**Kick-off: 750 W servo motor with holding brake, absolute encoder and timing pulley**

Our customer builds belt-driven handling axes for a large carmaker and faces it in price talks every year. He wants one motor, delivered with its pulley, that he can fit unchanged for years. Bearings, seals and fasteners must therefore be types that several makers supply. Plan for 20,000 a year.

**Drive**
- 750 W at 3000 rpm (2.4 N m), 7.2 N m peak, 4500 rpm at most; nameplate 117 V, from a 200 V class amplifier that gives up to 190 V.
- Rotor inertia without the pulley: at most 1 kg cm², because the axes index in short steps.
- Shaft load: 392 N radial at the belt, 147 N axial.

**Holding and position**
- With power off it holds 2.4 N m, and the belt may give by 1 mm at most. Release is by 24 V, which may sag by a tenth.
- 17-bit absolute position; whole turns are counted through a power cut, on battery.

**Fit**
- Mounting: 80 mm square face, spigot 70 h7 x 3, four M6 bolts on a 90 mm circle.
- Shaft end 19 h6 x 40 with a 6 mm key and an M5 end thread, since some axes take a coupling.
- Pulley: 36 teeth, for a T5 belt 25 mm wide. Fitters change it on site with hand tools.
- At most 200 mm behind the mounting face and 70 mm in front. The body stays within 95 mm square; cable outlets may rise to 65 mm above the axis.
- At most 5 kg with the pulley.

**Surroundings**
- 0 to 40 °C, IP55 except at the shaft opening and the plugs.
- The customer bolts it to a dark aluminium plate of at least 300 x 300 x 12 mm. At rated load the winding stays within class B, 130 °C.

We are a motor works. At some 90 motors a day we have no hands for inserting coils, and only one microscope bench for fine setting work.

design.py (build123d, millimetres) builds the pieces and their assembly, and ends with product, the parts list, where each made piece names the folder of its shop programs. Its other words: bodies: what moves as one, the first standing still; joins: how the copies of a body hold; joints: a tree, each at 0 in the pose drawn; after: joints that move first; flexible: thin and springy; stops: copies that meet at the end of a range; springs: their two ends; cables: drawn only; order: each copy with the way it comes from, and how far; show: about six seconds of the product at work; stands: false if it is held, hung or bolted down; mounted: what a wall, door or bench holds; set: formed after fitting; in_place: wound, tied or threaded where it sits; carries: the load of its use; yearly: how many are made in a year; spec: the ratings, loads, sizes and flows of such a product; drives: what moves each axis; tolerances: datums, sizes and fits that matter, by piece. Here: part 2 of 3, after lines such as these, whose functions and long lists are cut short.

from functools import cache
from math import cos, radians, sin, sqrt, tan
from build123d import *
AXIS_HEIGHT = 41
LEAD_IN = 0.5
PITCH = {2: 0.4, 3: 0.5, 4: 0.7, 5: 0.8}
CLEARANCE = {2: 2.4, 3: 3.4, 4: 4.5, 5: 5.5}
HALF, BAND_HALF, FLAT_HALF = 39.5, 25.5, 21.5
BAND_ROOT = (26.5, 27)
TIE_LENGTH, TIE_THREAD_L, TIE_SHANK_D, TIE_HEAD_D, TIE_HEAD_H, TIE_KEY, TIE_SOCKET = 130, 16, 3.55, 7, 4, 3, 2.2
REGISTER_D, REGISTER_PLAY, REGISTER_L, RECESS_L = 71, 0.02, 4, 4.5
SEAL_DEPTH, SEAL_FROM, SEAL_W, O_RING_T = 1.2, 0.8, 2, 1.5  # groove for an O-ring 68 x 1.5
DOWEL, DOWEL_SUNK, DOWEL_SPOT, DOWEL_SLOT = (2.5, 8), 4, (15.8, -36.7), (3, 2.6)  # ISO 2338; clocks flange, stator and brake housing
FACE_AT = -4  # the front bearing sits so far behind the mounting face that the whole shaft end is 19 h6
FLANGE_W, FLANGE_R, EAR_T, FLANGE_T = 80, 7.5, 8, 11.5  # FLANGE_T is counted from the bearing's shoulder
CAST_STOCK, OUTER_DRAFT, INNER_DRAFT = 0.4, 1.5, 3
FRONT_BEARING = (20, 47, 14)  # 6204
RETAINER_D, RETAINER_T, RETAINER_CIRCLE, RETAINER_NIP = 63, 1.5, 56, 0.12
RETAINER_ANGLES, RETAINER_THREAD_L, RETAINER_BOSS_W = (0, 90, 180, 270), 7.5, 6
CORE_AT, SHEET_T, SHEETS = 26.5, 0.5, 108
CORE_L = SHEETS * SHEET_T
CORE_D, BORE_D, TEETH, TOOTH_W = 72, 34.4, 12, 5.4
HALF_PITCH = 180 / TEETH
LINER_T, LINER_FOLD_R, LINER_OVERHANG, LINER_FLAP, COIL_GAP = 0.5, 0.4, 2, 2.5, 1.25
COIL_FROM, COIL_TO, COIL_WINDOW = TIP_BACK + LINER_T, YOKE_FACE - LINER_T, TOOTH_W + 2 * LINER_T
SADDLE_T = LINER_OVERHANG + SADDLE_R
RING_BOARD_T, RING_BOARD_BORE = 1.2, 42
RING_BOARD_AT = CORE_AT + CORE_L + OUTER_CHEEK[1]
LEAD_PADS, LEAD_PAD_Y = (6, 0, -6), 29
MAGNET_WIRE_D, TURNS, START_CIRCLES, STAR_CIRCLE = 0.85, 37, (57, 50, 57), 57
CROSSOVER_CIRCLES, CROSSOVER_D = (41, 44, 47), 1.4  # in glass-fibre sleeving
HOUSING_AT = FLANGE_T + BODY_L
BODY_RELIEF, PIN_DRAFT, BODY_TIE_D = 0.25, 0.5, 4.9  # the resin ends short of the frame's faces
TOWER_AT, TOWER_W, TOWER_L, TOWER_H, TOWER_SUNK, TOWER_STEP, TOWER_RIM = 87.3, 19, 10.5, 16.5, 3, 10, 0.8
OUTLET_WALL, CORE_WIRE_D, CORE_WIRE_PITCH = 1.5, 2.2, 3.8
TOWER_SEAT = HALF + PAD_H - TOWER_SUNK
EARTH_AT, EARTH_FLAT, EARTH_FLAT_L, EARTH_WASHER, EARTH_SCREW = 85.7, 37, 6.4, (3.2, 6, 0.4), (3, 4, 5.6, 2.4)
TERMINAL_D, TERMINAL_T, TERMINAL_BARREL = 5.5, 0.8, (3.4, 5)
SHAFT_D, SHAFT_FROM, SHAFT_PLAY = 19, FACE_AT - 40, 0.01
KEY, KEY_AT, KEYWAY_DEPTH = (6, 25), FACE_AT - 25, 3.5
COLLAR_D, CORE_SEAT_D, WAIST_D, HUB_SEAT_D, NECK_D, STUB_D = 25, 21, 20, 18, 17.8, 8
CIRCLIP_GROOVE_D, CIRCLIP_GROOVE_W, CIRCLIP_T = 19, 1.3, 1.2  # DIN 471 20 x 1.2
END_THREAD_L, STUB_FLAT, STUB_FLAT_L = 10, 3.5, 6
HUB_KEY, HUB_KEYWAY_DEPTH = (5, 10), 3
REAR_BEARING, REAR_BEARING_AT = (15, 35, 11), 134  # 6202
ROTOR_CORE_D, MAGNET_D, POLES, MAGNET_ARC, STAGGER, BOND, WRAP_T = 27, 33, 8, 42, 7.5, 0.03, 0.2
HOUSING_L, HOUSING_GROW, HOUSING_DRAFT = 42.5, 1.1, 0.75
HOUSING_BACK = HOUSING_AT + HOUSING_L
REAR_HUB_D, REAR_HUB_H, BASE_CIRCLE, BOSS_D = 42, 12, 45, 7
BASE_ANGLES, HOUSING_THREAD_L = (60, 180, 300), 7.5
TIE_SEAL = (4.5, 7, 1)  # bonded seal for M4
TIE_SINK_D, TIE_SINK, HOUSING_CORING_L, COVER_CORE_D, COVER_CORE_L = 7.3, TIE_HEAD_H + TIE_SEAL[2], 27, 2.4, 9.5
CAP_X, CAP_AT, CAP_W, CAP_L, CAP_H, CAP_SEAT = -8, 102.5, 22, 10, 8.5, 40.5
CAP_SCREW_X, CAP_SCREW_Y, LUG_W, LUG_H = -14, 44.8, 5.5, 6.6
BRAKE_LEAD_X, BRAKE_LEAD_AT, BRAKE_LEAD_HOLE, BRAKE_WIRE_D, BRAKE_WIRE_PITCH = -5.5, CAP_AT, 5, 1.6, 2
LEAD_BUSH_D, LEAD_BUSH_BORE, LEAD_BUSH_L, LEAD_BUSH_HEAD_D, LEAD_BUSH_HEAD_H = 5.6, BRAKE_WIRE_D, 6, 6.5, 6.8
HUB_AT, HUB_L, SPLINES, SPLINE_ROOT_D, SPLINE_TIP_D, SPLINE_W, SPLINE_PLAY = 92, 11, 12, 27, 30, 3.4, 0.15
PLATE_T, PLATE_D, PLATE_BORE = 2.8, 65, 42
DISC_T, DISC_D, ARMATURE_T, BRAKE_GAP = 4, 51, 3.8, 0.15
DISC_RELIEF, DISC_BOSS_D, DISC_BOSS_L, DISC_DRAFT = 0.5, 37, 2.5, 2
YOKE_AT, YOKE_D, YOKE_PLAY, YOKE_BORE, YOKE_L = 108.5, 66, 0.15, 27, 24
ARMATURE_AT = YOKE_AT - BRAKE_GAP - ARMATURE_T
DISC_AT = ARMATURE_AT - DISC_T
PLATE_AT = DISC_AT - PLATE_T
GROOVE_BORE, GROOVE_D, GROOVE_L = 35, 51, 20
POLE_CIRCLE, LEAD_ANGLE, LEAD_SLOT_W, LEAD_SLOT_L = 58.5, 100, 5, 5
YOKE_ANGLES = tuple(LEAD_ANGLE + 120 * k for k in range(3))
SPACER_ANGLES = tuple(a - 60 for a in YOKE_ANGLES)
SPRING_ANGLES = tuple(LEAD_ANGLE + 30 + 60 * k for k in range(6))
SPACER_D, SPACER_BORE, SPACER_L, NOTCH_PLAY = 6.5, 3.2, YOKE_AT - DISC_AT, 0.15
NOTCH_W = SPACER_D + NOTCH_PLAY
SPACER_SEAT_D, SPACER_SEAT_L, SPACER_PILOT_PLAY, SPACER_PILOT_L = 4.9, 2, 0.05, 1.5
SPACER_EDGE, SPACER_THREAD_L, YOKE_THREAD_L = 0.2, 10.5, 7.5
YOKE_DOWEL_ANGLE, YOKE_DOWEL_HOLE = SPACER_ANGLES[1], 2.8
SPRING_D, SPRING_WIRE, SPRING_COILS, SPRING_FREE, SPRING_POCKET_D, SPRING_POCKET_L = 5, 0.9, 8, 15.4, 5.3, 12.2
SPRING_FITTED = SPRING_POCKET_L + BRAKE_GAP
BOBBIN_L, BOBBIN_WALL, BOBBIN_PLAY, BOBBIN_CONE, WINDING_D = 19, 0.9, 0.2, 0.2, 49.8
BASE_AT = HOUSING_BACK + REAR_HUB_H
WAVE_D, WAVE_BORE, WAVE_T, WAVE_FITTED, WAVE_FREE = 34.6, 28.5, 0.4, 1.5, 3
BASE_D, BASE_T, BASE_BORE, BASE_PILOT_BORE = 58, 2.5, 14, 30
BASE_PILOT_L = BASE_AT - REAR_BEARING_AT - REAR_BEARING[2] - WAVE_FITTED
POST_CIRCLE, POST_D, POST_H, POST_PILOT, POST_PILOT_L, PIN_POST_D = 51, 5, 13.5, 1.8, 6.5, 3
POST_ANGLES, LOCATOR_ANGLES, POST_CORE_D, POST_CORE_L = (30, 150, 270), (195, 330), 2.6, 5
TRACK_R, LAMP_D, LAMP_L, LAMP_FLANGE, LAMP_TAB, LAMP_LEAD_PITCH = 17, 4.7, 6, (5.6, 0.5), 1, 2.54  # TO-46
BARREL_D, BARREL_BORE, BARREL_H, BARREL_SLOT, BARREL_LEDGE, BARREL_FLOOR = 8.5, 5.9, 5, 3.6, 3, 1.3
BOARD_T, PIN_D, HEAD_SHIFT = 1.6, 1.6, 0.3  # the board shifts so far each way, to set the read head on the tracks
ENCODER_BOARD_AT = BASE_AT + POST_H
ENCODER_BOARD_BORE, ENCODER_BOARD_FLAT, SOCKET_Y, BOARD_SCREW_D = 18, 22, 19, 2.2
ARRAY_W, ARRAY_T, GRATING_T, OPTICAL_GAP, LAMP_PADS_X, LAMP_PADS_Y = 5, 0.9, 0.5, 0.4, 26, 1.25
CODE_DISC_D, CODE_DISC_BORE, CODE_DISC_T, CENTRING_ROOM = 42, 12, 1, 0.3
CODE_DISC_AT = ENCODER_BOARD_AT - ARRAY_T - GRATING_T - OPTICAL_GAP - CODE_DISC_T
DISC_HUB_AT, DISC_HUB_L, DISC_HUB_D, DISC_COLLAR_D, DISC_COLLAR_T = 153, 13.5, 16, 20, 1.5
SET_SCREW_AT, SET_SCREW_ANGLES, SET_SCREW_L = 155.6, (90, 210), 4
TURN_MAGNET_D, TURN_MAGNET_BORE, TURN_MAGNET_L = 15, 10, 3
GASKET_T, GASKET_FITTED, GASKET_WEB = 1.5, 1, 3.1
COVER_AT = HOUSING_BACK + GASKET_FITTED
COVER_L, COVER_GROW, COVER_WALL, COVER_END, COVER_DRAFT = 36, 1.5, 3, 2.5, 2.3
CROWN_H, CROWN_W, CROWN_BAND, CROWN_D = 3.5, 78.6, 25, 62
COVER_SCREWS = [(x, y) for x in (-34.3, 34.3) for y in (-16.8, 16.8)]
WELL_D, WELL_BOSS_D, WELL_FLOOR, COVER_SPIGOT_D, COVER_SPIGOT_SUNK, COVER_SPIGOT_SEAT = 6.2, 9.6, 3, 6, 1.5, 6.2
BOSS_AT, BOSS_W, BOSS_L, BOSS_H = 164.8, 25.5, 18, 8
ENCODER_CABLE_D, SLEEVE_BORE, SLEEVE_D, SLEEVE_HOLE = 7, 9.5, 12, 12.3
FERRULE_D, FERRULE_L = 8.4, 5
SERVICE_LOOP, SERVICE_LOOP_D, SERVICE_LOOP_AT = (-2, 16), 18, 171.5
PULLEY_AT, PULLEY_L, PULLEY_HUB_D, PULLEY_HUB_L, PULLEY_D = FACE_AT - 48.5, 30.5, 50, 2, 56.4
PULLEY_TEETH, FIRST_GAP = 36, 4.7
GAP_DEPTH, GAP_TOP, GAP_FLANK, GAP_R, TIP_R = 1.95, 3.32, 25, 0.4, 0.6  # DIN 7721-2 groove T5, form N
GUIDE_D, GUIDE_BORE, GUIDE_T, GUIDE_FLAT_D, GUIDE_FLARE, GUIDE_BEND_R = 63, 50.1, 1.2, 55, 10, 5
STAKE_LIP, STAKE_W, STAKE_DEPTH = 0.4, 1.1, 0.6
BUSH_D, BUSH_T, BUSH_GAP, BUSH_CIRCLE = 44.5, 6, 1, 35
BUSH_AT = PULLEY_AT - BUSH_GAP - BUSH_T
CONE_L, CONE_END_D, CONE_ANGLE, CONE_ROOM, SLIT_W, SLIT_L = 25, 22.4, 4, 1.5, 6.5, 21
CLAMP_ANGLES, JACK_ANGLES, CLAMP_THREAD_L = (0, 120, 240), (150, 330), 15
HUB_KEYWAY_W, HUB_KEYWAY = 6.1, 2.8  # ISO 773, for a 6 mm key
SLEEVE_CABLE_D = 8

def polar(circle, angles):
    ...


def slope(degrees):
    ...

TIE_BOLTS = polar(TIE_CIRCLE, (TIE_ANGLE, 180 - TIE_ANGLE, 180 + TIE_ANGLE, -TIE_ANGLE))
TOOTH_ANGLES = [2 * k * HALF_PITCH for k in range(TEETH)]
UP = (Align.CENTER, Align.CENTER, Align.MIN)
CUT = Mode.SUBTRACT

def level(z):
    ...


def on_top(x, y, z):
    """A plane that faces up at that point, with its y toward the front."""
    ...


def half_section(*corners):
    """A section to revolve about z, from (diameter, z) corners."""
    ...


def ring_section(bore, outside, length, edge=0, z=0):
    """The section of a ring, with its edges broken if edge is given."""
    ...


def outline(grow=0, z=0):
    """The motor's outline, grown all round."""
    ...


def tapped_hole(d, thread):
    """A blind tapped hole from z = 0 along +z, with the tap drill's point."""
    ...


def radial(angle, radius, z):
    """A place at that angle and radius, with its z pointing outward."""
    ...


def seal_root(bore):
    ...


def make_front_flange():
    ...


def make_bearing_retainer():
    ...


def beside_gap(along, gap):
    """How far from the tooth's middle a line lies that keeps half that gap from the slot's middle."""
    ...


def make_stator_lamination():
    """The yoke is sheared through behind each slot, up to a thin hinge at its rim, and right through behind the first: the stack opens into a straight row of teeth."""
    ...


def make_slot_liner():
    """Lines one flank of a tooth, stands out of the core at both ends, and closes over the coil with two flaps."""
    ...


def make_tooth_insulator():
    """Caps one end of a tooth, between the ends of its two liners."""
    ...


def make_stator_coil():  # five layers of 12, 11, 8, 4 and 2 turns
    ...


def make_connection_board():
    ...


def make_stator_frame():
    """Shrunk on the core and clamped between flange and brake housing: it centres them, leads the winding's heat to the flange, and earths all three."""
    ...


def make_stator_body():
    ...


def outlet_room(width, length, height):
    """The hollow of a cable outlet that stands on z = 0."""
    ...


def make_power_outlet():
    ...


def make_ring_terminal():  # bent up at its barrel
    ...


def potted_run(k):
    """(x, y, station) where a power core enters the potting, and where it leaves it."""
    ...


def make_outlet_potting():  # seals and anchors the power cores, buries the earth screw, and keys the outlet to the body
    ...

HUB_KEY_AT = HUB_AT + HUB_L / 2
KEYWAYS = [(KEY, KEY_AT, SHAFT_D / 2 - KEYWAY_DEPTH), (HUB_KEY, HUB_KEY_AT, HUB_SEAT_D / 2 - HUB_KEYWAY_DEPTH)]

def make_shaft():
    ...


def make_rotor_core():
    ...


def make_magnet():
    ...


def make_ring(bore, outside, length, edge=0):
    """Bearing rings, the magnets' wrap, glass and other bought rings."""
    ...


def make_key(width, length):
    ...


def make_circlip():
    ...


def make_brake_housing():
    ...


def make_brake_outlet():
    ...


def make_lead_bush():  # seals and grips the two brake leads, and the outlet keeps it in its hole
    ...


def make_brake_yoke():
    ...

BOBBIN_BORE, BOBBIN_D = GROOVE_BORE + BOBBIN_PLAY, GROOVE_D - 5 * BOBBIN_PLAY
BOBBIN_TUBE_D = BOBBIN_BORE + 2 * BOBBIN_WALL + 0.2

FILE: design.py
def winding_corners(d):
    """The room between the bobbin's cheeks, out to that diameter."""
    root = BOBBIN_WALL + BOBBIN_CONE
    rim = root - BOBBIN_CONE * (d - BOBBIN_TUBE_D) / (BOBBIN_D - BOBBIN_TUBE_D)
    return [(d, rim), (BOBBIN_TUBE_D, root), (BOBBIN_TUBE_D, BOBBIN_L - root), (d, BOBBIN_L - rim)]


def make_brake_bobbin():
    with BuildPart() as p:
        revolve(half_section((BOBBIN_BORE + 0.2, 0), (BOBBIN_D, 0), *winding_corners(BOBBIN_D), (BOBBIN_D, BOBBIN_L), (BOBBIN_BORE + 0.2, BOBBIN_L), (BOBBIN_BORE, BOBBIN_L / 2)), Axis.Z)
    return p.part


def make_brake_coil():
    with BuildPart() as p:
        revolve(half_section(*winding_corners(WINDING_D)), Axis.Z)
    return p.part


def make_brake_spring():
    return make_ring(SPRING_D - 2 * SPRING_WIRE, SPRING_D, SPRING_FITTED)


def spacer_corners():
    """(diameter, z) of the outside from the end of the pilot, which stands in the yoke, to the plate's end."""
    pilot, end, c = SPACER_SEAT_D - SPACER_PILOT_PLAY, SPACER_L + SPACER_PILOT_L, SPACER_EDGE
    return [(pilot - 2 * c, end), (pilot, end - c), (pilot, SPACER_L), (SPACER_D, SPACER_L), (SPACER_D, 0)]


def make_brake_spacer():
    with BuildPart() as p:
        revolve(half_section(*spacer_corners(), (SPACER_BORE, 0), (SPACER_BORE, SPACER_L + SPACER_PILOT_L)), Axis.Z)
    return p.part


def make_armature():
    with BuildPart() as p:
        with BuildSketch() as s:
            Circle(PLATE_D / 2)
            with PolarLocations(POLE_CIRCLE / 2 + NOTCH_W / 2, 6, LEAD_ANGLE):
                SlotCenterToCenter(NOTCH_W, NOTCH_W, mode=CUT)
            fillet([v for v in s.vertices() if Vector(v).length > PLATE_D / 2 - 0.01 and abs(v.Y) > 0.01], 1)
            Circle(YOKE_BORE / 2, mode=CUT)
        extrude(amount=ARMATURE_T)
    return p.part


def make_brake_plate():
    with BuildPart() as p:
        revolve(ring_section(PLATE_BORE, PLATE_D, PLATE_T), Axis.Z)
        with Locations(polar(POLE_CIRCLE, SPACER_ANGLES)):
            Hole(CLEARANCE[3] / 2)
    return p.part


def spline(play=0):
    """The straight-sided spline between hub and friction disc."""
    with BuildSketch() as s:
        with PolarLocations(SPLINE_ROOT_D / 2, SPLINES, 90):
            Rectangle(SPLINE_TIP_D - SPLINE_ROOT_D + 2, SPLINE_W + play)
        Circle(SPLINE_TIP_D / 2 + play, mode=Mode.INTERSECT)
        Circle(SPLINE_ROOT_D / 2 + play)
        fillet([v for v in s.vertices() if abs(v.Y) > 0.01 and abs(v.X) > 0.01], 0.4)
    return s.sketch


def make_friction_disc(stock=0):
    """A raised friction ring on a web, whose boss carries the spline on through the plate's bore."""
    front, back, lean = DISC_RELIEF, DISC_T - DISC_RELIEF, 2 * (DISC_BOSS_L + DISC_RELIEF) * slope(DISC_DRAFT)
    rim = lambda z: (DISC_D - 2 * z * slope(PIN_DRAFT * 1.5), z)
    with BuildPart() as p:
        revolve(half_section((0, -DISC_BOSS_L), (DISC_BOSS_D - lean, -DISC_BOSS_L), (DISC_BOSS_D, front), (PLATE_BORE - 2 * DISC_RELIEF, front), (PLATE_BORE + 2 * stock, -stock), rim(-stock),
                             rim(DISC_T + stock), (PLATE_BORE + 2 * stock, DISC_T + stock), (PLATE_BORE - 2 * DISC_RELIEF, back), (0, back)), Axis.Z)
        extrude(spline(SPLINE_PLAY), amount=2 * DISC_T, both=True, mode=CUT)
    return p.part


def hub_hole(bore):
    with BuildSketch() as s:
        Circle(bore / 2)
        with Locations((0, HUB_SEAT_D / 2)):
            RectangleRounded(HUB_KEY[0] + 0.05, 2 * (HUB_KEY[0] - HUB_KEYWAY_DEPTH + 0.3), 0.25)
    return s.sketch


def hub_blank(bore):
    with BuildPart() as p:
        extrude(spline(), amount=HUB_L)
        extrude(hub_hole(bore), amount=HUB_L, mode=CUT)
        # lead-ins for the friction disc and for the shaft
        revolve(half_section((SPLINE_TIP_D - 2, HUB_L), (SPLINE_TIP_D - 0.5, HUB_L - LEAD_IN), (SPLINE_TIP_D + 2, HUB_L - LEAD_IN), (SPLINE_TIP_D + 2, HUB_L)), Axis.Z, mode=CUT)
        revolve(half_section((0, 0), (HUB_SEAT_D + 1.2, 0), (HUB_SEAT_D + 0.2, 0.4), (0, 0.4)), Axis.Z, mode=CUT)
    return p.part


def make_brake_hub():
    return hub_blank(HUB_SEAT_D)


# ---------------------------------------------------------------- encoder

def make_wave_washer():  # three waves, as fitted
    rise = (WAVE_FITTED - WAVE_T) / 2 + 0.05
    with BuildPart() as wave:
        for angle in range(0, 121, 10):
            with BuildSketch(Plane.XZ.rotated((0, 0, angle))):
                with Locations(((WAVE_D + WAVE_BORE) / 4, WAVE_FITTED / 2 + rise * cos(radians(3 * angle)))):
                    Rectangle((WAVE_D - WAVE_BORE) / 2, WAVE_T)
        loft(ruled=True)
    with BuildPart() as p:
        with PolarLocations(0, 3):
            add(wave.part)
    return p.part


def make_encoder_base():
    with BuildPart() as p:
        d = REAR_BEARING[1] - 0.1
        revolve(half_section((BASE_BORE, 0), (BASE_PILOT_BORE, 0), (BASE_PILOT_BORE, -BASE_PILOT_L), (d - 0.6, -BASE_PILOT_L), (d, 0.3 - BASE_PILOT_L), (d, 0),
                             (BASE_D, 0), (BASE_D, BASE_T), (BASE_BORE, BASE_T)), Axis.Z)
        with BuildSketch(level(POST_H)):
            with Locations(polar(POST_CIRCLE, POST_ANGLES)):
                Circle(POST_D / 2)
            with Locations(polar(POST_CIRCLE, LOCATOR_ANGLES)):
                Circle(PIN_POST_D / 2)
        extrude(amount=BASE_T - POST_H, taper=-1)
        with Locations([(x, y, POST_H) for x, y in polar(POST_CIRCLE, LOCATOR_ANGLES)]):
            Cylinder(PIN_D / 2, BOARD_T + 0.4, align=UP)
        chamfer(p.edges().group_by(Axis.Z)[-1], 0.3)
        with Locations([(x, y, POST_H - POST_PILOT_L) for x, y in polar(POST_CIRCLE, POST_ANGLES)]):
            Cone(POST_PILOT / 2 - 0.06, POST_PILOT / 2, POST_PILOT_L, align=UP, mode=CUT)
        with Locations(polar(POST_CIRCLE, POST_ANGLES)):
            Cone(POST_CORE_D / 2, POST_CORE_D / 2 - 0.1, POST_CORE_L, align=UP, mode=CUT)
        # the lamp's barrel: its flange stands on a ledge, and its leads and tab lie in the slit
        with Locations((TRACK_R, 0, BASE_T)):
            Cone(BARREL_D / 2, BARREL_D / 2 - 0.1, BARREL_H, align=UP)
        with Locations((TRACK_R, 0, BARREL_LEDGE)):
            Cone(BARREL_BORE / 2, BARREL_BORE / 2 + 0.06, BASE_T + BARREL_H - BARREL_LEDGE, align=UP, mode=CUT)
        with BuildSketch(level(BARREL_FLOOR)):
            SlotCenterPoint(((TRACK_R + LAMP_PADS_X - BARREL_SLOT) / 2, 0), (TRACK_R, 0), BARREL_SLOT)
        extrude(amount=BASE_T + BARREL_H, taper=-1, mode=CUT)
        with Locations(polar(BASE_CIRCLE, BASE_ANGLES)):
            Cylinder(CLEARANCE[3] / 2, BASE_T, align=UP, mode=CUT)
    return p.part


def disc_hub_corners():
    """(diameter, z) of the outside from the clamping neck to the magnet's seat."""
    face, step, boss, seat, c = CODE_DISC_AT - DISC_HUB_AT, DISC_HUB_L - TURN_MAGNET_L, CODE_DISC_BORE - 2 * CENTRING_ROOM, TURN_MAGNET_BORE - 2 * BOND, 0.3
    return [(DISC_HUB_D, 0), (DISC_HUB_D, face - DISC_COLLAR_T), (DISC_COLLAR_D, face - DISC_COLLAR_T), (DISC_COLLAR_D, face), (boss, face), (boss, step),
            (seat, step), (seat, DISC_HUB_L - c), (seat - 2 * c, DISC_HUB_L)]


def make_disc_hub():
    """Slides on the shaft's stub to set the optical gap. The glass lies on the collar, clear of the boss, so that its tracks can be centred."""
    with BuildPart() as p:
        revolve(half_section((STUB_D, LEAD_IN), (STUB_D + 2 * LEAD_IN, 0), *disc_hub_corners(), (STUB_D, DISC_HUB_L)), Axis.Z)
        with Locations([radial(angle, 0, SET_SCREW_AT - DISC_HUB_AT) for angle in SET_SCREW_ANGLES]):
            Cylinder(1.5, DISC_HUB_D, align=UP, mode=CUT)
    return p.part


def make_lamp():  # TO-46
    flange_d, flange_t = LAMP_FLANGE
    with BuildPart() as p:
        Cylinder(LAMP_D / 2, LAMP_L, align=UP)
        fillet(p.edges().sort_by(Axis.Z)[-1], 1.8)
        with BuildSketch():
            Circle(flange_d / 2)
            with Locations((flange_d / 2, 0)):
                Rectangle(2 * LAMP_TAB, LAMP_TAB)
        extrude(amount=flange_t)
    return p.part


def make_chip(width, thickness):
    with BuildPart() as p:
        Box(width, width, thickness, align=UP)
    return p.part


def make_encoder_board():
    with BuildPart() as p:
        with BuildSketch():
            Circle(BASE_D / 2)
            with Locations((0, ENCODER_BOARD_FLAT)):
                Rectangle(BASE_D, BASE_D, align=(Align.CENTER, Align.MIN), mode=CUT)
            Circle(ENCODER_BOARD_BORE / 2, mode=CUT)
            with Locations(polar(POST_CIRCLE, POST_ANGLES)):
                Circle(BOARD_SCREW_D / 2 + HEAD_SHIFT, mode=CUT)
            with Locations(polar(POST_CIRCLE, LOCATOR_ANGLES)):
                Circle(PIN_D / 2 + HEAD_SHIFT, mode=CUT)
        extrude(amount=BOARD_T)
    return p.part


def make_board_socket():  # JST GH, six ways, side entry
    with BuildPart() as p:
        Box(10.75, 4.05, 4.25, align=UP)
        with Locations((0, 1, 0.6)):
            Box(8.85, 4.05, 3, align=UP, mode=CUT)
    return p.part


def make_board_plug():  # JST GHR-06V-S
    with BuildPart() as p:
        with Locations((0, 1.85, 0.65)):
            Box(8.75, 5.7, 2.9, align=UP)
        with Locations((0, 3.4, 3.55)):
            Box(4, 2.6, 1.2, align=UP)
    return p.part


def cover_inside(grow, boss_d, z=0):
    """The room inside the cover's rim, which passes round the four screws."""
    x, y = (v - boss_d / 2 for v in COVER_SCREWS[-1])
    quarter = [(HALF + grow, y), (x, y), (x, FLAT_HALF + 2.5 + (grow + 1) / 2), (BAND_ROOT[0] + grow, BAND_ROOT[1] + grow), (BAND_HALF + grow, HALF + grow)]
    right = [(u, -v) for u, v in quarter[::-1]] + quarter
    with BuildSketch(level(z)) as s:
        Polygon(*right, *[(-u, -v) for u, v in right], align=None)
        bosses = s.vertices().sort_by_distance((0, 0, 0))[:4]
        fillet([v for v in s.vertices() if v not in bosses], 1.5)
        fillet(s.vertices().sort_by_distance((0, 0, 0))[:4], boss_d / 2)
    return s.sketch


def crown(inset, z):
    with BuildSketch(level(z)) as s:
        Circle(CROWN_D / 2 - inset)
        Rectangle(CROWN_W - 2 * inset, CROWN_BAND - 2 * inset)
        fillet(s.vertices(), 1)
    return s.sketch


def cover_room():
    deep = COVER_L - COVER_END
    lean = deep * slope(COVER_DRAFT)
    with BuildPart() as p:
        loft([cover_inside(COVER_GROW - COVER_WALL, WELL_BOSS_D), cover_inside(COVER_GROW - COVER_WALL - lean, WELL_BOSS_D + 0.7 * lean, deep)], ruled=True)
        extrude(crown(COVER_END + 0.5, deep), amount=CROWN_H, taper=INNER_DRAFT)
    return p.part


def boss_seat():
    """The plane on the cover's drafted top on which the encoder outlet stands, in the cover's coordinates."""
    z = BOSS_AT - COVER_AT
    return Plane((0, HALF + COVER_GROW - z * slope(COVER_DRAFT), z), x_dir=(1, 0, 0), z_dir=(0, 1, slope(COVER_DRAFT)))


def make_encoder_cover():
    spigot_l = GASKET_FITTED + COVER_SPIGOT_SUNK
    with BuildPart() as p:
        extrude(outline(COVER_GROW), amount=COVER_L, taper=COVER_DRAFT)
        extrude(crown(0, COVER_L), amount=CROWN_H, taper=INNER_DRAFT)
        fillet(p.faces().sort_by(Axis.Z)[-1].edges(), 0.6)
        add(cover_room(), mode=CUT)
        with Locations(COVER_SCREWS):
            with Locations((0, 0, -spigot_l)):
                Cone(COVER_SPIGOT_D / 2 - 0.1, COVER_SPIGOT_D / 2, spigot_l, align=UP)
                Cone(CLEARANCE[3] / 2, CLEARANCE[3] / 2 + 0.06, spigot_l + WELL_FLOOR, align=UP, mode=CUT)
            with Locations((0, 0, WELL_FLOOR)):
                Cone(WELL_D / 2, WELL_D / 2 + 0.35, COVER_L - WELL_FLOOR, align=UP, mode=CUT)
        with Locations(on_top(*boss_seat().origin)):
            Hole(SLEEVE_HOLE / 2, 2 * COVER_WALL)
    return p.part


def make_cover_gasket():
    with BuildPart() as p:
        with BuildSketch():
            add(outline(HOUSING_GROW))
            add(cover_inside(HOUSING_GROW - GASKET_WEB, COVER_SPIGOT_SEAT + 2 * GASKET_WEB), mode=CUT)
            with Locations(COVER_SCREWS):
                Circle(COVER_SPIGOT_SEAT / 2, mode=CUT)
        extrude(amount=GASKET_T)
    return p.part


SLEEVE_DROP = COVER_WALL + 0.5


def make_encoder_outlet():
    roof = BOSS_H - OUTLET_WALL
    with BuildPart() as p:
        with BuildSketch():
            RectangleRounded(BOSS_W, BOSS_L, 1.2)
        extrude(amount=BOSS_H, taper=INNER_DRAFT)
        fillet(p.faces().sort_by(Axis.Z)[-1].edges(), 0.6)
        add(outlet_room(BOSS_W - 0.4, BOSS_L - 0.4, BOSS_H), mode=CUT)
        # the sleeve that enters the cover and takes the cable's ferrule and potting
        revolve(half_section((SLEEVE_BORE + 0.2, -SLEEVE_DROP), (SLEEVE_D - 0.2, -SLEEVE_DROP), (SLEEVE_D, roof), (SLEEVE_BORE, roof)), Axis.Z)
        Cylinder(ENCODER_CABLE_D / 2 + 0.1, BOSS_H, align=UP, mode=CUT)
    return p.part


def make_encoder_potting():  # seals the cable and locks its ferrule under the outlet's roof
    roof = BOSS_H - OUTLET_WALL
    with BuildPart() as p:
        revolve(half_section((ENCODER_CABLE_D, -SLEEVE_DROP), (SLEEVE_BORE + 0.2, -SLEEVE_DROP), (SLEEVE_BORE, roof), (FERRULE_D, roof), (FERRULE_D, roof - FERRULE_L), (ENCODER_CABLE_D, roof - FERRULE_L)), Axis.Z)
    return p.part


# ---------------------------------------------------------------- pulley

def cone_d(station):
    """The diameter of the bushing's cone at that station."""
    return CONE_END_D + 2 * (BUSH_AT + BUSH_T + CONE_L - station) * slope(CONE_ANGLE)


def pulley_bore():
    """(diameter, z) through the pulley from its front face."""
    deep = CONE_L - BUSH_GAP + CONE_ROOM
    return [(cone_d(PULLEY_AT) + 2 * LEAD_IN, 0), (cone_d(PULLEY_AT + LEAD_IN), LEAD_IN), (cone_d(PULLEY_AT + deep), deep), (SHAFT_D, deep), (SHAFT_D, PULLEY_L - LEAD_IN), (SHAFT_D + 2 * LEAD_IN, PULLEY_L)]


def pulley_teeth(tip_r):
    tip, root = PULLEY_D / 2, PULLEY_D / 2 - GAP_DEPTH
    mouth = sqrt(tip ** 2 - (GAP_TOP / 2) ** 2)
    root_w = GAP_TOP - 2 * (mouth - root) * slope(GAP_FLANK)
    with BuildSketch() as gap:
        Polygon((root, -root_w / 2), (mouth, -GAP_TOP / 2), (tip + 1, 0), (mouth, GAP_TOP / 2), (root, root_w / 2), align=None)
        fillet(gap.vertices().group_by(Axis.X)[0], GAP_R)
    with BuildSketch() as s:
        Circle(tip)
        with PolarLocations(0, PULLEY_TEETH, FIRST_GAP):
            add(gap.sketch, mode=CUT)
        if tip_r:
            fillet([v for v in s.vertices() if Vector(v).length > tip - 0.01 and abs(v.Y) > 0.01], tip_r)
    return s.sketch


def pulley_keyway():
    with BuildSketch() as s:
        with Locations((0, SHAFT_D / 2)):
            RectangleRounded(HUB_KEYWAY_W, 2 * HUB_KEYWAY, 0.25)
    return s.sketch


def pulley_blank(tip_r=0):
    """The pulley before its guide flanges are staked on: as cut, or with the tips that tumbling rounds."""
    with BuildPart() as p:
        with BuildSketch(level(PULLEY_HUB_L)):
            add(pulley_teeth(tip_r))
        extrude(amount=PULLEY_L - 2 * PULLEY_HUB_L)
        Cylinder(PULLEY_HUB_D / 2, PULLEY_L, align=UP)
        revolve(half_section((0, 0), *pulley_bore(), (0, PULLEY_L)), Axis.Z, mode=CUT)
        extrude(pulley_keyway(), amount=PULLEY_L, mode=CUT)
        with Locations(polar(BUSH_CIRCLE, CLAMP_ANGLES)):
            add(tapped_hole(5, CLAMP_THREAD_L), mode=CUT)
    return p.part


def make_pulley():
    proud, d = PULLEY_HUB_L - GUIDE_T, PULLEY_HUB_D
    with BuildPart() as p:
        add(pulley_blank(TIP_R))
        # a groove rolled into each hub pushes a lip over the guide flange
        for face, way in ((0, 1), (PULLEY_L, -1)):
            revolve(half_section((d - 1, face), (d + 2 * STAKE_LIP, face), (d + 2 * STAKE_LIP, face + way * proud), (d - 1, face + way * proud)), Axis.Z)
            revolve(half_section((d - 2 * STAKE_W, face), (d, face), (d - STAKE_W, face + way * STAKE_DEPTH)), Axis.Z, mode=CUT)
    return p.part


def guide_face(z, bore, rim):
    """The guide flange's face that lies z from the teeth: flat, a bend, and the flare out to the rim's diameter."""
    r, flat = GUIDE_BEND_R + GUIDE_T - z, GUIDE_FLAT_D / 2
    turn = lambda a: (flat + r * sin(radians(a)), z + r * (1 - cos(radians(a))))
    end = turn(GUIDE_FLARE)
    out = rim / 2 - z * sin(radians(GUIDE_FLARE))
    with BuildLine() as face:
        Line((bore / 2, z), turn(0))
        ThreePointArc(turn(0), turn(GUIDE_FLARE / 2), end)
        Line(end, (out, end[1] + (out - end[0]) * slope(GUIDE_FLARE)))
    return face.line


def make_guide_flange():
    with BuildPart() as p:
        with BuildSketch(Plane.XZ):
            with BuildLine():
                faces = [guide_face(z, GUIDE_BORE, GUIDE_D) for z in (0, GUIDE_T)]
                add(faces)
                for k in (0, -1):
                    Line(*[face.vertices().sort_by(Axis.X)[k] for face in faces])
            make_face()
        revolve(axis=Axis.Z)
    return p.part


def bushing_corners():
    """(diameter, z) of the outside from the front face to the cone's end."""
    c, end = 0.3, BUSH_T + CONE_L
    return [(BUSH_D - 2 * c, 0), (BUSH_D, c), (BUSH_D, BUSH_T - c), (BUSH_D - 2 * c, BUSH_T), (cone_d(BUSH_AT + BUSH_T), BUSH_T), (cone_d(BUSH_AT + end - c), end - c), (CONE_END_D - 2 * c, end)]


def make_taper_bushing():
    end = BUSH_T + CONE_L
    with BuildPart() as p:
        revolve(half_section((SHAFT_D, 0), *bushing_corners(), (SHAFT_D + 0.6, end), (SHAFT_D, end - 0.3)), Axis.Z)
        with Locations(polar(BUSH_CIRCLE, CLAMP_ANGLES)):
            Hole(CLEARANCE[5] / 2)
        with Locations(polar(BUSH_CIRCLE, JACK_ANGLES)):
            Hole(2.5)
        # the slit lets the cone close on the shaft, and takes the key
        with BuildSketch(on_top(0, 0, end)):
            SlotOverall(2 * SLIT_L, SLIT_W, rotation=90)
        extrude(amount=BUSH_D, mode=CUT)
    return p.part


# ---------------------------------------------------------------- screws, seals, plugs

def shank(d, length):
    return [(0, -length), (0.76 * d, -length), (d, 0.12 * d - length), (d, 0)]


def make_cap_screw(d, length):  # ISO 4762
    head, key = {3: (5.5, 2.5), 4: (7, 3), 5: (8.5, 4)}[d]
    with BuildPart() as p:
        revolve(half_section(*shank(d, length), (head, 0), (head, 0.9 * d), (head - 0.2 * d, d), (0, d)), Axis.Z)
        with BuildSketch(level(d)):
            RegularPolygon(key / 2, 6, major_radius=False)
        extrude(amount=-0.55 * d, mode=CUT)
    return p.part


def make_tie_bolt():  # M4 with a rolled thread on a waisted shank
    d, tip = 4, -TIE_LENGTH
    with BuildPart() as p:
        revolve(half_section(*shank(d, TIE_LENGTH)[:3], (d, tip + TIE_THREAD_L), (TIE_SHANK_D, tip + TIE_THREAD_L), (TIE_SHANK_D, 0), (TIE_HEAD_D, 0),
                             (TIE_HEAD_D, TIE_HEAD_H - 0.4), (TIE_HEAD_D - 0.8, TIE_HEAD_H), (0, TIE_HEAD_H)), Axis.Z)
        with BuildSketch(level(TIE_HEAD_H)):
            RegularPolygon(TIE_KEY / 2, 6, major_radius=False)
        extrude(amount=-TIE_SOCKET, mode=CUT)
    return p.part


def make_pan_screw(d, length, head, height, pointed=False):  # ISO 7045 and ISO 7049
    stem = [(0, -length), (0.4, -length), (d, 0.8 * d - length), (d, 0)] if pointed else shank(d, length)
    with BuildPart() as p:
        revolve(half_section(*stem, (head, 0), (head, height), (0, height)), Axis.Z)
        fillet(p.edges().filter_by(GeomType.CIRCLE).sort_by(Axis.Z)[-1], 0.55 * height)
        with BuildSketch(level(height)):
            Rectangle(0.5 * head, 0.12 * head)
            Rectangle(0.12 * head, 0.5 * head)
        extrude(amount=-0.6 * height, mode=CUT)
    return p.part


def make_button_screw(length):  # ISO 7380 M3
    with BuildPart() as p:
        revolve(half_section(*shank(3, length), (5.7, 0), (5.7, 0.3), (4.6, 1.1), (2.6, 1.65), (0, 1.65)), Axis.Z)
        with BuildSketch(level(1.65)):
            RegularPolygon(1, 6, major_radius=False)
        extrude(amount=-1.1, mode=CUT)
    return p.part


def make_set_screw():  # ISO 4026 M3
    with BuildPart() as p:
        revolve(half_section(*shank(3, SET_SCREW_L), (0, 0)), Axis.Z)
        with BuildSketch():
            RegularPolygon(0.75, 6, major_radius=False)
        extrude(amount=-1.5, mode=CUT)
    return p.part


def make_dowel():  # ISO 2338
    with BuildPart() as p:
        Cylinder(DOWEL[0] / 2, DOWEL[1], align=UP)
        chamfer(p.edges().filter_by(GeomType.CIRCLE), DOWEL[0] / 10)
    return p.part


def make_o_ring(bore):  # stretched into its groove
    with BuildPart() as p:
        Torus((seal_root(bore) + bore) / 4, O_RING_T / 2)
    return p.part


def make_plug(columns, rows, grid, shell, cable_d):
    """A latching plug; the cable enters its clamp shell at z = 0."""
    width, height, length = shell
    with BuildPart() as p:
        Box(width, height, length, align=UP)
        fillet(p.edges(), 1)
        with Locations((0, height / 2, length / 2), (0, -height / 2, length / 2)):
            Box(width - 5, 5, 5)
        with Locations(level(length)):
            Box(columns * grid + 0.6, rows * grid + 0.6, 4, align=UP)
        with Locations(level(length + 4)), GridLocations(grid, grid, columns, rows):
            Box(3.6, 3.6, 7, align=UP)
            Cylinder(1.1, 7, align=UP, mode=CUT)
        # the latch
        with Locations((-columns * grid / 2 - 0.3, 0, length + 1.5)):
            Box(1.5, 4, 2, align=(Align.MAX, Align.CENTER, Align.MIN))
            with Locations((-1.5, 0, -1)):
                Box(1.2, 5, 10, align=(Align.MAX, Align.CENTER, Align.MIN))
        Cylinder(cable_d / 2, 3, align=UP, mode=CUT)
    return p.part


def make_cable_tie():
    with BuildPart() as p:
        with BuildSketch():
            SlotCenterPoint((0, 0.8), (0, 1.6), SLEEVE_CABLE_D + 1.8)
            with Locations((0, -SLEEVE_CABLE_D / 2 - 1)):
                Rectangle(3.6, 2)
            SlotCenterPoint((0, 0.8), (0, 1.6), SLEEVE_CABLE_D, mode=CUT)
        extrude(amount=1.25, both=True)
    return p.part


# ---------------------------------------------------------------- places and cable runs

MOTOR = Plane((0, 0, AXIS_HEIGHT), x_dir=(-1, 0, 0), z_dir=(0, 1, 0)).location


def at(station, spot=(0, 0), turn=0):
    """A place in the motor, with z toward the rear."""
    return MOTOR * Pos(*spot, station) * Rot(Z=turn)


def facing_front(station, spot=(0, 0), turn=0):
    return at(station, spot, turn) * Rot(X=180)


def standing(x, y, station):
    return MOTOR * on_top(x, y, station).location


def world(x, y, station):
    return at(station, (x, y)).position


def headings(points):
    """The direction of a smooth run at each of its points."""
    points = [Vector(p) for p in points]
    legs = [(b - a).normalized() for a, b in zip(points, points[1:])]
    return [(a + b).normalized() for a, b in zip([legs[0], *legs], [*legs, legs[-1]])]


def across(point, heading):
    return Plane(point, x_dir=Vector(0, 0, 1).cross(heading), z_dir=heading)


def beside(points, side, up):
    """A run that keeps that place in or on another run."""
    return [across(p, h).from_local_coords((side, up, 0)) for p, h in zip(points, headings(points))]


def cable(d, finish, points, start=None, end=None):
    ways = headings(points)
    ways[0], ways[-1] = Vector(start or ways[0]), Vector(end or ways[-1])
    return {"d": d, "finish": finish, "through": [["frame", [round(v, 2) for v in Vector(p)], [round(v, 3) for v in w]] for p, w in zip(points, ways)]}

SLEEVE_RUN = [(0.5, 81, 105.5), (-4.5, 70, 110), (-7.5, 59, 111.5), (-4.5, 49, 110.5), (6, 43, 107), (29.5, 39, 93), (58, 36, 74), (89, 32.5, 51), (114, 28.5, 35), (138, 25, 22.5), (156, 23, 14)]
TIE_SPOTS = (4, 7)
BOSS_PLACE = at(COVER_AT) * boss_seat().location
SET_SCREW_PLACES = [MOTOR * radial(angle, seat + SET_SCREW_L, SET_SCREW_AT) for angle, seat in zip(SET_SCREW_ANGLES, (STUB_FLAT, STUB_D / 2))]
POWER_PLUG = across((195, 17, 9.05), Vector(0.85, -0.5, 0))
ENCODER_PLUG = Plane((103.5, 70, 15.13), x_dir=(-0.17, 0.95, 0.25), z_dir=(-0.95, -0.09, -0.3))
BRAKE_RUN = [(5, 99, 96), (2, 92, 103.5), (-1.5, 84, 110.5), (-3.5, 74, 114.5), (-4.5, 62, 116.5), (-2, 51, 116), (7, 44, 111.6), (21, 46, 103.5), (36, 47, 97), (53, 44, 85), (70, 39.5, 71),
             (91.8, 33, 55), (110, 30.5, 44), (128, 28, 34), (144, 27, 26.5), (157, 24, 17.5), (179, 23.5, 10)]
ENCODER_RUN = [(2.5, 165, 101), (11, 164, 110.5), (24, 160, 107.5), (47.5, 152, 86.5), (74.5, 138, 59), (96.5, 123, 36), (109, 107, 23), (114.5, 91, 16.5), (112.5, 77, 14)]

if __name__ == "__main__":
    lamination, liner, insulator, coil, magnet = make_stator_lamination(), make_slot_liner(), make_tooth_insulator(), make_stator_coil(), make_magnet()
    spring, spacer, guide, dowel, set_screw, tie = make_brake_spring(), make_brake_spacer(), make_guide_flange(), make_dowel(), make_set_screw(), make_cable_tie()
    yoke_screw, brake_screw, short_screw, clamp_screw, cover_screw = (make_cap_screw(*size) for size in ((4, 10), (3, 20), (3, 8), (5, 20), (3, 12)))
    tie_bolt, retainer_screw, board_screw = make_tie_bolt(), make_button_screw(8), make_pan_screw(BOARD_SCREW_D, 6.5, 4.2, 1.8, pointed=True)
    socket_place = at(ENCODER_BOARD_AT + BOARD_T, (0, SOCKET_Y))
    tie_seal = make_ring(*TIE_SEAL)
    bobbin_place = at(YOKE_AT + GROOVE_L - BOBBIN_L)
    assembly = Compound(children=[
        at(0) * make_front_flange(),  # Front flange-1
        at(0) * make_ring(29.2, *FRONT_BEARING[1:], 0.3),  # Front bearing outer ring-1
        at(0) * make_ring(FRONT_BEARING[0], 28.6, FRONT_BEARING[2], 0.3),  # Front bearing inner ring-1
        at(-CIRCLIP_T) * make_circlip(),  # Circlip-1
        at(FRONT_BEARING[2]) * make_bearing_retainer(),  # Bearing retainer-1
        *[at(FRONT_BEARING[2] + RETAINER_T, spot) * retainer_screw for spot in polar(RETAINER_CIRCLE, RETAINER_ANGLES)],  # Retainer screw
        at(FLANGE_T + SEAL_FROM + SEAL_W / 2) * make_o_ring(CORE_D),  # Front O-ring-1
        at(HOUSING_AT + SEAL_FROM + SEAL_W / 2) * make_o_ring(REGISTER_D),  # Rear O-ring-1
        at(FLANGE_T - DOWEL_SUNK, DOWEL_SPOT) * dowel,  # Dowel-1
        facing_front(HOUSING_AT + DOWEL_SUNK, DOWEL_SPOT) * dowel,  # Dowel-2
        at(YOKE_AT + YOKE_L - DOWEL_SUNK, *polar(POLE_CIRCLE, [YOKE_DOWEL_ANGLE])) * dowel,  # Dowel-3
        *[at(CORE_AT + k * SHEET_T) * lamination for k in range(SHEETS)],  # Stator lamination
        *[place * liner for angle in TOOTH_ANGLES for place in (at(CORE_AT, turn=angle), facing_front(CORE_AT + CORE_L, turn=angle))],  # Slot liner
        *[end(station, turn=angle) * insulator for end, station in ((facing_front, CORE_AT), (at, CORE_AT + CORE_L)) for angle in TOOTH_ANGLES],  # Tooth insulator
        *[at(CORE_AT, turn=angle) * coil for angle in TOOTH_ANGLES],  # Stator coil
        at(RING_BOARD_AT) * make_connection_board(),  # Connection board-1
        at(FLANGE_T) * make_stator_frame(),  # Stator frame-1
        at(FLANGE_T) * make_stator_body(),  # Stator body-1
        standing(0, EARTH_FLAT, EARTH_AT) * make_ring(*EARTH_WASHER),  # Earth washer-1
        standing(0, EARTH_FLAT + EARTH_WASHER[2], EARTH_AT) * make_ring_terminal(),  # Earth terminal-1
        standing(0, EARTH_FLAT + EARTH_WASHER[2] + TERMINAL_T, EARTH_AT) * make_pan_screw(*EARTH_SCREW),  # Earth screw-1
        standing(0, TOWER_SEAT, TOWER_AT) * make_power_outlet(),  # Power outlet-1
        standing(0, TOWER_SEAT, TOWER_AT) * make_outlet_potting(),  # Outlet potting-1
        at(0) * make_shaft(),  # Shaft-1
        at(CORE_AT) * make_rotor_core(),  # Rotor core-1
        *[at(CORE_AT + row * CORE_L / 2, turn=k * 360 / POLES + row * STAGGER) * magnet for row in range(2) for k in range(POLES)],  # Magnet
        at(CORE_AT) * make_ring(MAGNET_D + BOND, MAGNET_D + 2 * WRAP_T, CORE_L),  # Magnet wrap-1
        standing(0, KEYWAYS[1][2], HUB_KEY_AT) * make_key(*HUB_KEY),  # Hub key-1
        at(HUB_AT) * make_brake_hub(),  # Brake hub-1
        at(DISC_AT) * make_friction_disc(),  # Friction disc-1
        at(HOUSING_AT) * make_brake_housing(),  # Brake housing-1
        *[at(HOUSING_BACK - TIE_SINK, spot) * tie_seal for spot in TIE_BOLTS],  # Tie bolt seal
        *[at(HOUSING_BACK - TIE_HEAD_H, spot) * tie_bolt for spot in TIE_BOLTS],  # Tie bolt
        at(YOKE_AT) * make_brake_yoke(),  # Brake yoke-1
        *[at(HOUSING_BACK, spot) * yoke_screw for spot in polar(POLE_CIRCLE, YOKE_ANGLES)],  # Yoke screw
        bobbin_place * make_brake_bobbin(),  # Brake bobbin-1
        bobbin_place * make_brake_coil(),  # Brake coil-1
        *[at(YOKE_AT - BRAKE_GAP, spot) * spring for spot in polar(POLE_CIRCLE, SPRING_ANGLES)],  # Brake spring
        at(ARMATURE_AT) * make_armature(),  # Brake armature-1
        *[at(DISC_AT, spot) * spacer for spot in polar(POLE_CIRCLE, SPACER_ANGLES)],  # Brake spacer
        at(PLATE_AT) * make_brake_plate(),  # Brake plate-1
        *[facing_front(PLATE_AT, spot) * brake_screw for spot in polar(POLE_CIRCLE, SPACER_ANGLES)],  # Brake screw
        standing(BRAKE_LEAD_X, CAP_SEAT, BRAKE_LEAD_AT) * make_lead_bush(),  # Lead bush-1
        standing(CAP_X, CAP_SEAT, CAP_AT) * make_brake_outlet(),  # Brake outlet-1
        facing_front(CAP_AT - CAP_L / 2 + 0.04, (CAP_SCREW_X, CAP_SCREW_Y)) * make_pan_screw(2, 6, 4, 1.6),  # Outlet screw-1
        at(REAR_BEARING_AT) * make_ring(22, *REAR_BEARING[1:], 0.3),  # Rear bearing outer ring-1
        at(REAR_BEARING_AT) * make_ring(REAR_BEARING[0], 21.4, REAR_BEARING[2], 0.3),  # Rear bearing inner ring-1
        at(REAR_BEARING_AT + REAR_BEARING[2]) * make_wave_washer(),  # Wave washer-1
        at(BASE_AT) * make_encoder_base(),  # Encoder base-1
        *[at(BASE_AT + BASE_T, spot) * short_screw for spot in polar(BASE_CIRCLE, BASE_ANGLES)],  # Base screw
        at(BASE_AT + BARREL_LEDGE, (TRACK_R, 0)) * make_lamp(),  # Encoder lamp-1
        at(DISC_HUB_AT) * make_disc_hub(),  # Disc hub-1
        at(CODE_DISC_AT) * make_ring(CODE_DISC_BORE, CODE_DISC_D, CODE_DISC_T),  # Code disc-1
        at(DISC_HUB_AT + DISC_HUB_L - TURN_MAGNET_L) * make_ring(TURN_MAGNET_BORE, TURN_MAGNET_D, TURN_MAGNET_L, 0.2),  # Turn magnet-1
        *[place * set_screw for place in SET_SCREW_PLACES],  # Disc hub screw
        at(ENCODER_BOARD_AT) * make_encoder_board(),  # Encoder board-1
        facing_front(ENCODER_BOARD_AT, (TRACK_R, 0)) * make_chip(ARRAY_W, ARRAY_T),  # Photodiode array-1
        facing_front(ENCODER_BOARD_AT - ARRAY_T, (TRACK_R, 0)) * make_chip(ARRAY_W, GRATING_T),  # Fixed grating-1
        socket_place * make_board_socket(),  # Board socket-1
        socket_place * make_board_plug(),  # Board plug-1
        *[at(ENCODER_BOARD_AT + BOARD_T, spot) * board_screw for spot in polar(POST_CIRCLE, POST_ANGLES)],  # Board screw
        at(COVER_AT - (GASKET_T + GASKET_FITTED) / 2) * make_cover_gasket(),  # Cover gasket-1
        at(COVER_AT) * make_encoder_cover(),  # Encoder cover-1
        BOSS_PLACE * make_encoder_outlet(),  # Encoder outlet-1
        BOSS_PLACE * Pos(Z=BOSS_H - OUTLET_WALL - FERRULE_L) * make_ring(ENCODER_CABLE_D, FERRULE_D, FERRULE_L),  # Cable ferrule-1
        BOSS_PLACE * make_encoder_potting(),  # Encoder potting-1
        *[at(COVER_AT + WELL_FLOOR, spot) * cover_screw for spot in COVER_SCREWS],  # Cover screw
        standing(0, KEYWAYS[0][2], KEY_AT) * make_key(*KEY),  # Shaft key-1
        at(PULLEY_AT) * make_pulley(),  # Pulley-1
        facing_front(PULLEY_AT + PULLEY_HUB_L) * guide,  # Guide flange-1
        at(PULLEY_AT + PULLEY_L - PULLEY_HUB_L) * guide,  # Guide flange-2
        at(BUSH_AT) * make_taper_bushing(),  # Taper bushing-1
        *[facing_front(BUSH_AT, spot) * clamp_screw for spot in polar(BUSH_CIRCLE, CLAMP_ANGLES)],  # Clamp screw
        ENCODER_PLUG.location * make_plug(3, 3, 4.14, (17, 17, 16), ENCODER_CABLE_D),  # Encoder plug-1
        POWER_PLUG.location * make_plug(3, 2, 4.2, (17, 13, 12), SLEEVE_CABLE_D),  # Power plug-1
        *[across(SLEEVE_RUN[k], headings(SLEEVE_RUN)[k]).location * tie for k in TIE_SPOTS],  # Cable tie
    ])


def copies(name, count):
    return [f"{name}-{k + 1}" for k in range(count)]


def each(names, way, travel, **more):
    return [{"put": [name], "from": way, "travel": travel, **more} for name in names]


def outward(degrees):
    return [-cos(radians(degrees)), 0, sin(radians(degrees))]


def register_bands(z, bore):
    """The tolerances of a register and of its O-ring's groove."""
    return [{"at": [(bore - REGISTER_PLAY) / 2, 0, z + REGISTER_L - 2 * LEAD_IN], "size": "js6", "position": 0.03}, {"at": [seal_root(bore) / 2, 0, z + SEAL_FROM + SEAL_W / 2], "size": "js9"}]


def phase_core(finish, k, side, up):
    """A power core from its pad on the connection board, or from the earth terminal, through outlet and sleeve to the power plug."""
    start, end = potted_run(k)
    root = (start[0], LEAD_PAD_Y if k < len(LEAD_PADS) else start[1] - TERMINAL_BARREL[1] + 1, start[2])
    inside = [world(*point) for point in (root, start, end)]
    run = cable(CORE_WIRE_D, finish, [*inside, *beside(SLEEVE_RUN, side, up), *power_tail(side, up)], end=POWER_PLUG.z_dir)
    run["through"][len(inside) - 1][2] = ABOVE
    return run


def on_coil(spot):
    """The point on a coil's rear head over that spot."""
    return world(*spot, CORE_AT + CORE_L + SADDLE_T + beside_gap(Vector(spot).length, COIL_GAP) - COIL_WINDOW / 2)


def coil_end(spot):
    return cable(MAGNET_WIRE_D, "copper", [on_coil(spot), world(*spot, RING_BOARD_AT + RING_BOARD_T)])


def crossover(circle, tooth):
    """The sleeved wire from one coil over the heads of two others to the next of its phase."""
    spots = polar(circle, [HALF_PITCH * (2 * tooth + k) for k in range(7)])
    return cable(CROSSOVER_D, "#e6dfc8 plastic", [on_coil(spots[0]), *[world(*spot, RING_BOARD_AT - 1) for spot in spots[1:-1]], on_coil(spots[-1])])


def power_tail(side, up):
    return [Vector(178, 22.5, 7.5) + Vector(0, side, up * 0.8), POWER_PLUG.from_local_coords((side, up, 2))]


def brake_lead(side):
    """A brake lead from the coil, through yoke, armature, housing and outlet, along the sleeve to the power plug."""
    x = BRAKE_LEAD_X + side * BRAKE_WIRE_PITCH / 2
    inside = [world(x + 1.2, WINDING_D / 2 - 0.3, YOKE_AT + 3.5), world(x + 0.3, POLE_CIRCLE / 2, ARMATURE_AT + 1.5), *[world(x, y, BRAKE_LEAD_AT) for y in (CAP_SEAT - LEAD_BUSH_L, CAP_SEAT, CAP_SEAT + CAP_H - 1)]]
    outside = [Vector(p) + Vector(-0.7, -0.3, -0.4) * side for p in BRAKE_RUN]
    return cable(BRAKE_WIRE_D, "#3a3836 plastic", [*inside, *outside, POWER_PLUG.from_local_coords((side, 3, 2))], end=POWER_PLUG.z_dir)


def encoder_core(k, finish):
    """A core of the encoder cable, with a loop that lets the cover come off while it is plugged in."""
    sheath_end = (BOSS_PLACE * Pos((2.5 - k) * 0.95, 0, -SLEEVE_DROP - 1)).position
    loop = [world(SERVICE_LOOP[0] + x, SERVICE_LOOP[1] + y, SERVICE_LOOP_AT + 1 - k % 3) for x, y in polar(SERVICE_LOOP_D + 1 - 2 * (k // 3), range(130, 400, 50))]
    return cable(0.9, finish, [world((2.5 - k) * 1.25, SOCKET_Y + 4.5, ENCODER_BOARD_AT + BOARD_T + 2.1), *loop, sheath_end], ABOVE, ABOVE)


def lamp_lead(side, finish):
    """A sleeved lead from under the lamp's flange, out through the barrel's slit and up to the board."""
    y, z = side * LAMP_LEAD_PITCH / 2, BASE_AT + (BARREL_FLOOR + BARREL_LEDGE) / 2
    points = [world(TRACK_R, y, BASE_AT + BARREL_LEDGE - 0.3), world(TRACK_R + BARREL_D / 2, y, z), world(LAMP_PADS_X, side * LAMP_PADS_Y, z + 5), world(LAMP_PADS_X, side * LAMP_PADS_Y, ENCODER_BOARD_AT)]
    return cable(0.8, finish, points, (-1, -0.2, 0), (0, 1, 0))


FRONT, REAR, ABOVE = [0, -1, 0], [0, 1, 0], [0, 0, 1]
ON_AXIS = [0, 0, AXIS_HEIGHT]
LAMINATIONS, LINERS, COILS, MAGNETS = copies("Stator lamination", SHEETS), copies("Slot liner", 2 * TEETH), copies("Stator coil", TEETH), copies("Magnet", 2 * POLES)
INSULATORS, BRAKE_SPRINGS = copies("Tooth insulator", 2 * TEETH), copies("Brake spring", len(SPRING_ANGLES))
BLACK, RUSTY_STEEL = "#2a2b2d plastic", "#7d6c5c steel"

product = {
    "name": "AC servo motor 750 W with holding brake, absolute encoder and timing pulley",
    "yearly": 20000,
    "pieces": {
        "Front flange": {"folder": "front_flange", "material": "aluminium A380", "finish": "aluminium",
                         "threads": [{"male": False, "d": 4, "pitch": PITCH[4], "from": [x, y, FLANGE_T], "to": [x, y, FACE_AT]} for x, y in TIE_BOLTS]},
        "Bearing retainer": {"folder": "bearing_retainer", "material": "steel DC01", "finish": "zinc steel"},
        "Stator lamination": {"folder": "stator_lamination", "material": "electrical steel M400-50A", "finish": "steel"},
        "Slot liner": {"folder": "slot_liner", "material": "PET", "finish": "white plastic", "flexible": True},
        "Tooth insulator": {"folder": "tooth_insulator", "material": "PBT-GF30 V0", "finish": "#e6dfc8 plastic"},
        "Connection board": {"folder": "connection_board", "material": "FR4"},
        "Stator frame": {"folder": "stator_frame", "material": "aluminium 6063-T6", "finish": "aluminium"},
        "Stator body": {"folder": "stator_body", "material": "bakelite", "finish": BLACK},
        "Power outlet": {"folder": "power_outlet", "material": "PBT-GF30 V0", "finish": "black plastic"},
        "Shaft": {"folder": "shaft", "material": "steel C45", "finish": "steel"},
        "Rotor core": {"folder": "rotor_core", "material": "steel C45", "finish": "steel"},
        "Brake housing": {"folder": "brake_housing", "material": "aluminium A380", "finish": "#2a2b2d paint"},
        # goes in with thread lock
        "Tie bolt": {"folder": "tie_bolt", "material": "bolt steel 23MnB4", "finish": "blackened steel",
                     "threads": [{"male": True, "d": 4, "pitch": PITCH[4], "from": [0, 0, TIE_THREAD_L - TIE_LENGTH], "to": [0, 0, -TIE_LENGTH]}]},
        "Brake outlet": {"folder": "brake_outlet", "material": "PBT-GF30 V0", "finish": "black plastic"},
        # pressed from soft magnetic iron powder
        "Brake yoke": {"folder": "brake_yoke", "material": "sintered steel", "finish": "blackened steel"},
        "Brake bobbin": {"folder": "brake_bobbin", "material": "PBT-GF30 V0", "finish": "#e6dfc8 plastic"},
        "Brake spring": {"folder": "brake_spring", "material": "spring steel", "finish": "steel"},
        "Brake armature": {"folder": "brake_armature", "material": "mild steel S235", "finish": "steel"},
        "Brake spacer": {"folder": "brake_spacer", "material": "free-cutting steel 11SMnPb30", "finish": "steel"},
        "Brake plate": {"folder": "brake_plate", "material": "mild steel S235", "finish": "steel"},
        # an asbestos-free phenolic friction compound, friction 0.35
        "Friction disc": {"folder": "friction_disc", "material": "bakelite", "finish": "#6b5a3c plastic"},
        "Brake hub": {"folder": "brake_hub", "material": "sintered steel", "finish": "steel"},
        "Encoder base": {"folder": "encoder_base", "material": "PPS-GF40", "finish": "black plastic"},
        # this steel grows with heat as the glass does
        "Disc hub": {"folder": "disc_hub", "material": "stainless steel 420", "finish": "steel"},
        "Encoder board": {"folder": "encoder_board", "material": "FR4"},
        # closed-cell silicone foam
        "Cover gasket": {"folder": "cover_gasket", "material": "foam", "finish": "black rubber"},
        "Encoder cover": {"folder": "encoder_cover", "material": "PC V0", "finish": BLACK},
        "Encoder outlet": {"folder": "encoder_outlet", "material": "PC V0", "finish": BLACK},
        "Pulley": {"folder": "pulley", "material": "steel C45", "finish": RUSTY_STEEL, "set": True},
        "Guide flange": {"folder": "guide_flange", "material": "steel DC01", "finish": RUSTY_STEEL},
        "Taper bushing": {"folder": "taper_bushing", "material": "steel C45", "finish": RUSTY_STEEL},
        "Stator coil": {"bought": f"enamelled copper magnet wire {MAGNET_WIRE_D} mm class F, {TURNS} turns, 117 V 5.2 A", "material": "copper", "finish": "copper", "grams": 26},
        "Brake coil": {"bought": "enamelled copper magnet wire 0.26 mm, 1290 turns, brake 24 V 10 W 57 ohm 2.4 N m", "material": "copper", "finish": "copper", "grams": 84},
        "Magnet": {"bought": "sintered NdFeB arc magnet N48SH 33 x 27 x 27, 42 degrees", "material": "NdFeB", "finish": "nickel", "grams": 6.7},
        "Magnet wrap": {"bought": "resin-impregnated glass-fibre banding tape 0.2 mm", "material": "glass fibre", "finish": "#c9b77a plastic", "grams": 2},
        "Outlet potting": {"bought": "epoxy potting compound, 130 C", "material": "epoxy resin", "finish": "black plastic", "grams": 2.8},
        "Encoder potting": {"bought": "epoxy potting compound, 130 C", "material": "epoxy resin", "finish": "black plastic", "grams": 0.4},
        # both bearings are sealed and greased for life
        **{f"{end} bearing {ring} ring": {"bought": f"ball bearing {size} 2RZ C3, non-contact ACM seals and polyurea grease for 150 C", "material": "bearing steel 100Cr6", "finish": "steel"}
           for end, size in (("Front", 6204), ("Rear", 6202)) for ring in ("outer", "inner")},
        "Circlip": {"bought": "circlip DIN 471 20 x 1.2", "material": "spring steel", "finish": "blackened steel", "grams": 1.3, "flexible": True},
        "Wave washer": {"bought": f"wave spring washer for 6202, {WAVE_D} x {WAVE_BORE} x {WAVE_T}, free height {WAVE_FREE}, 80 N", "material": "spring steel", "finish": "blackened steel", "grams": 1, "flexible": True},
        "Shaft key": {"bought": "parallel key DIN 6885 A 6 x 6 x 25", "material": "steel C45", "finish": "steel", "grams": 6.7},
        "Hub key": {"bought": "parallel key DIN 6885 A 5 x 5 x 10", "material": "steel C45", "finish": "steel", "grams": 1.8},
        "Front O-ring": {"bought": "ORING 68x1.5", "material": "rubber FKM"},
        "Rear O-ring": {"bought": "ORING 68x1.5", "material": "rubber FKM"},
        "Dowel": {"bought": "ISO2338 2.5x8"},
        "Tie bolt seal": {"bought": "bonded seal washer M4, 4.5 x 7 x 1, steel with an FKM lip", "material": "steel DC01", "finish": "zinc steel", "grams": 0.15},
        "Earth washer": {"bought": "serrated lock washer DIN 6798 A 3.2", "material": "spring steel", "finish": "zinc steel", "grams": 0.06},
        "Yoke screw": {"bought": "ISO4762 M4x10 with thread lock"},
        "Brake screw": {"bought": "ISO4762 M3x20 with thread lock"},
        "Base screw": {"bought": "ISO4762 M3x8 with thread lock"},
        "Disc hub screw": {"bought": "ISO4026 M3x4 with thread lock"},
        "Cover screw": {"bought": "ISO4762 M3x12 with nylon patch"},
        "Clamp screw": {"bought": "ISO4762 M5x20 with thread lock", "finish": "blackened steel"},
        "Retainer screw": {"bought": "ISO7380 M3x8 with thread lock"},
        "Earth screw": {"bought": "ISO7045 M3x4"},
        "Outlet screw": {"bought": "ISO7045 M2x6 with thread lock", "finish": "blackened steel"},
        "Board screw": {"bought": "TAPPING 2.2x6.5"},
        "Earth terminal": {"bought": "crimp ring terminal M3, 0.75 mm2, bent 90 degrees", "material": "copper", "finish": "tin", "grams": 0.5},
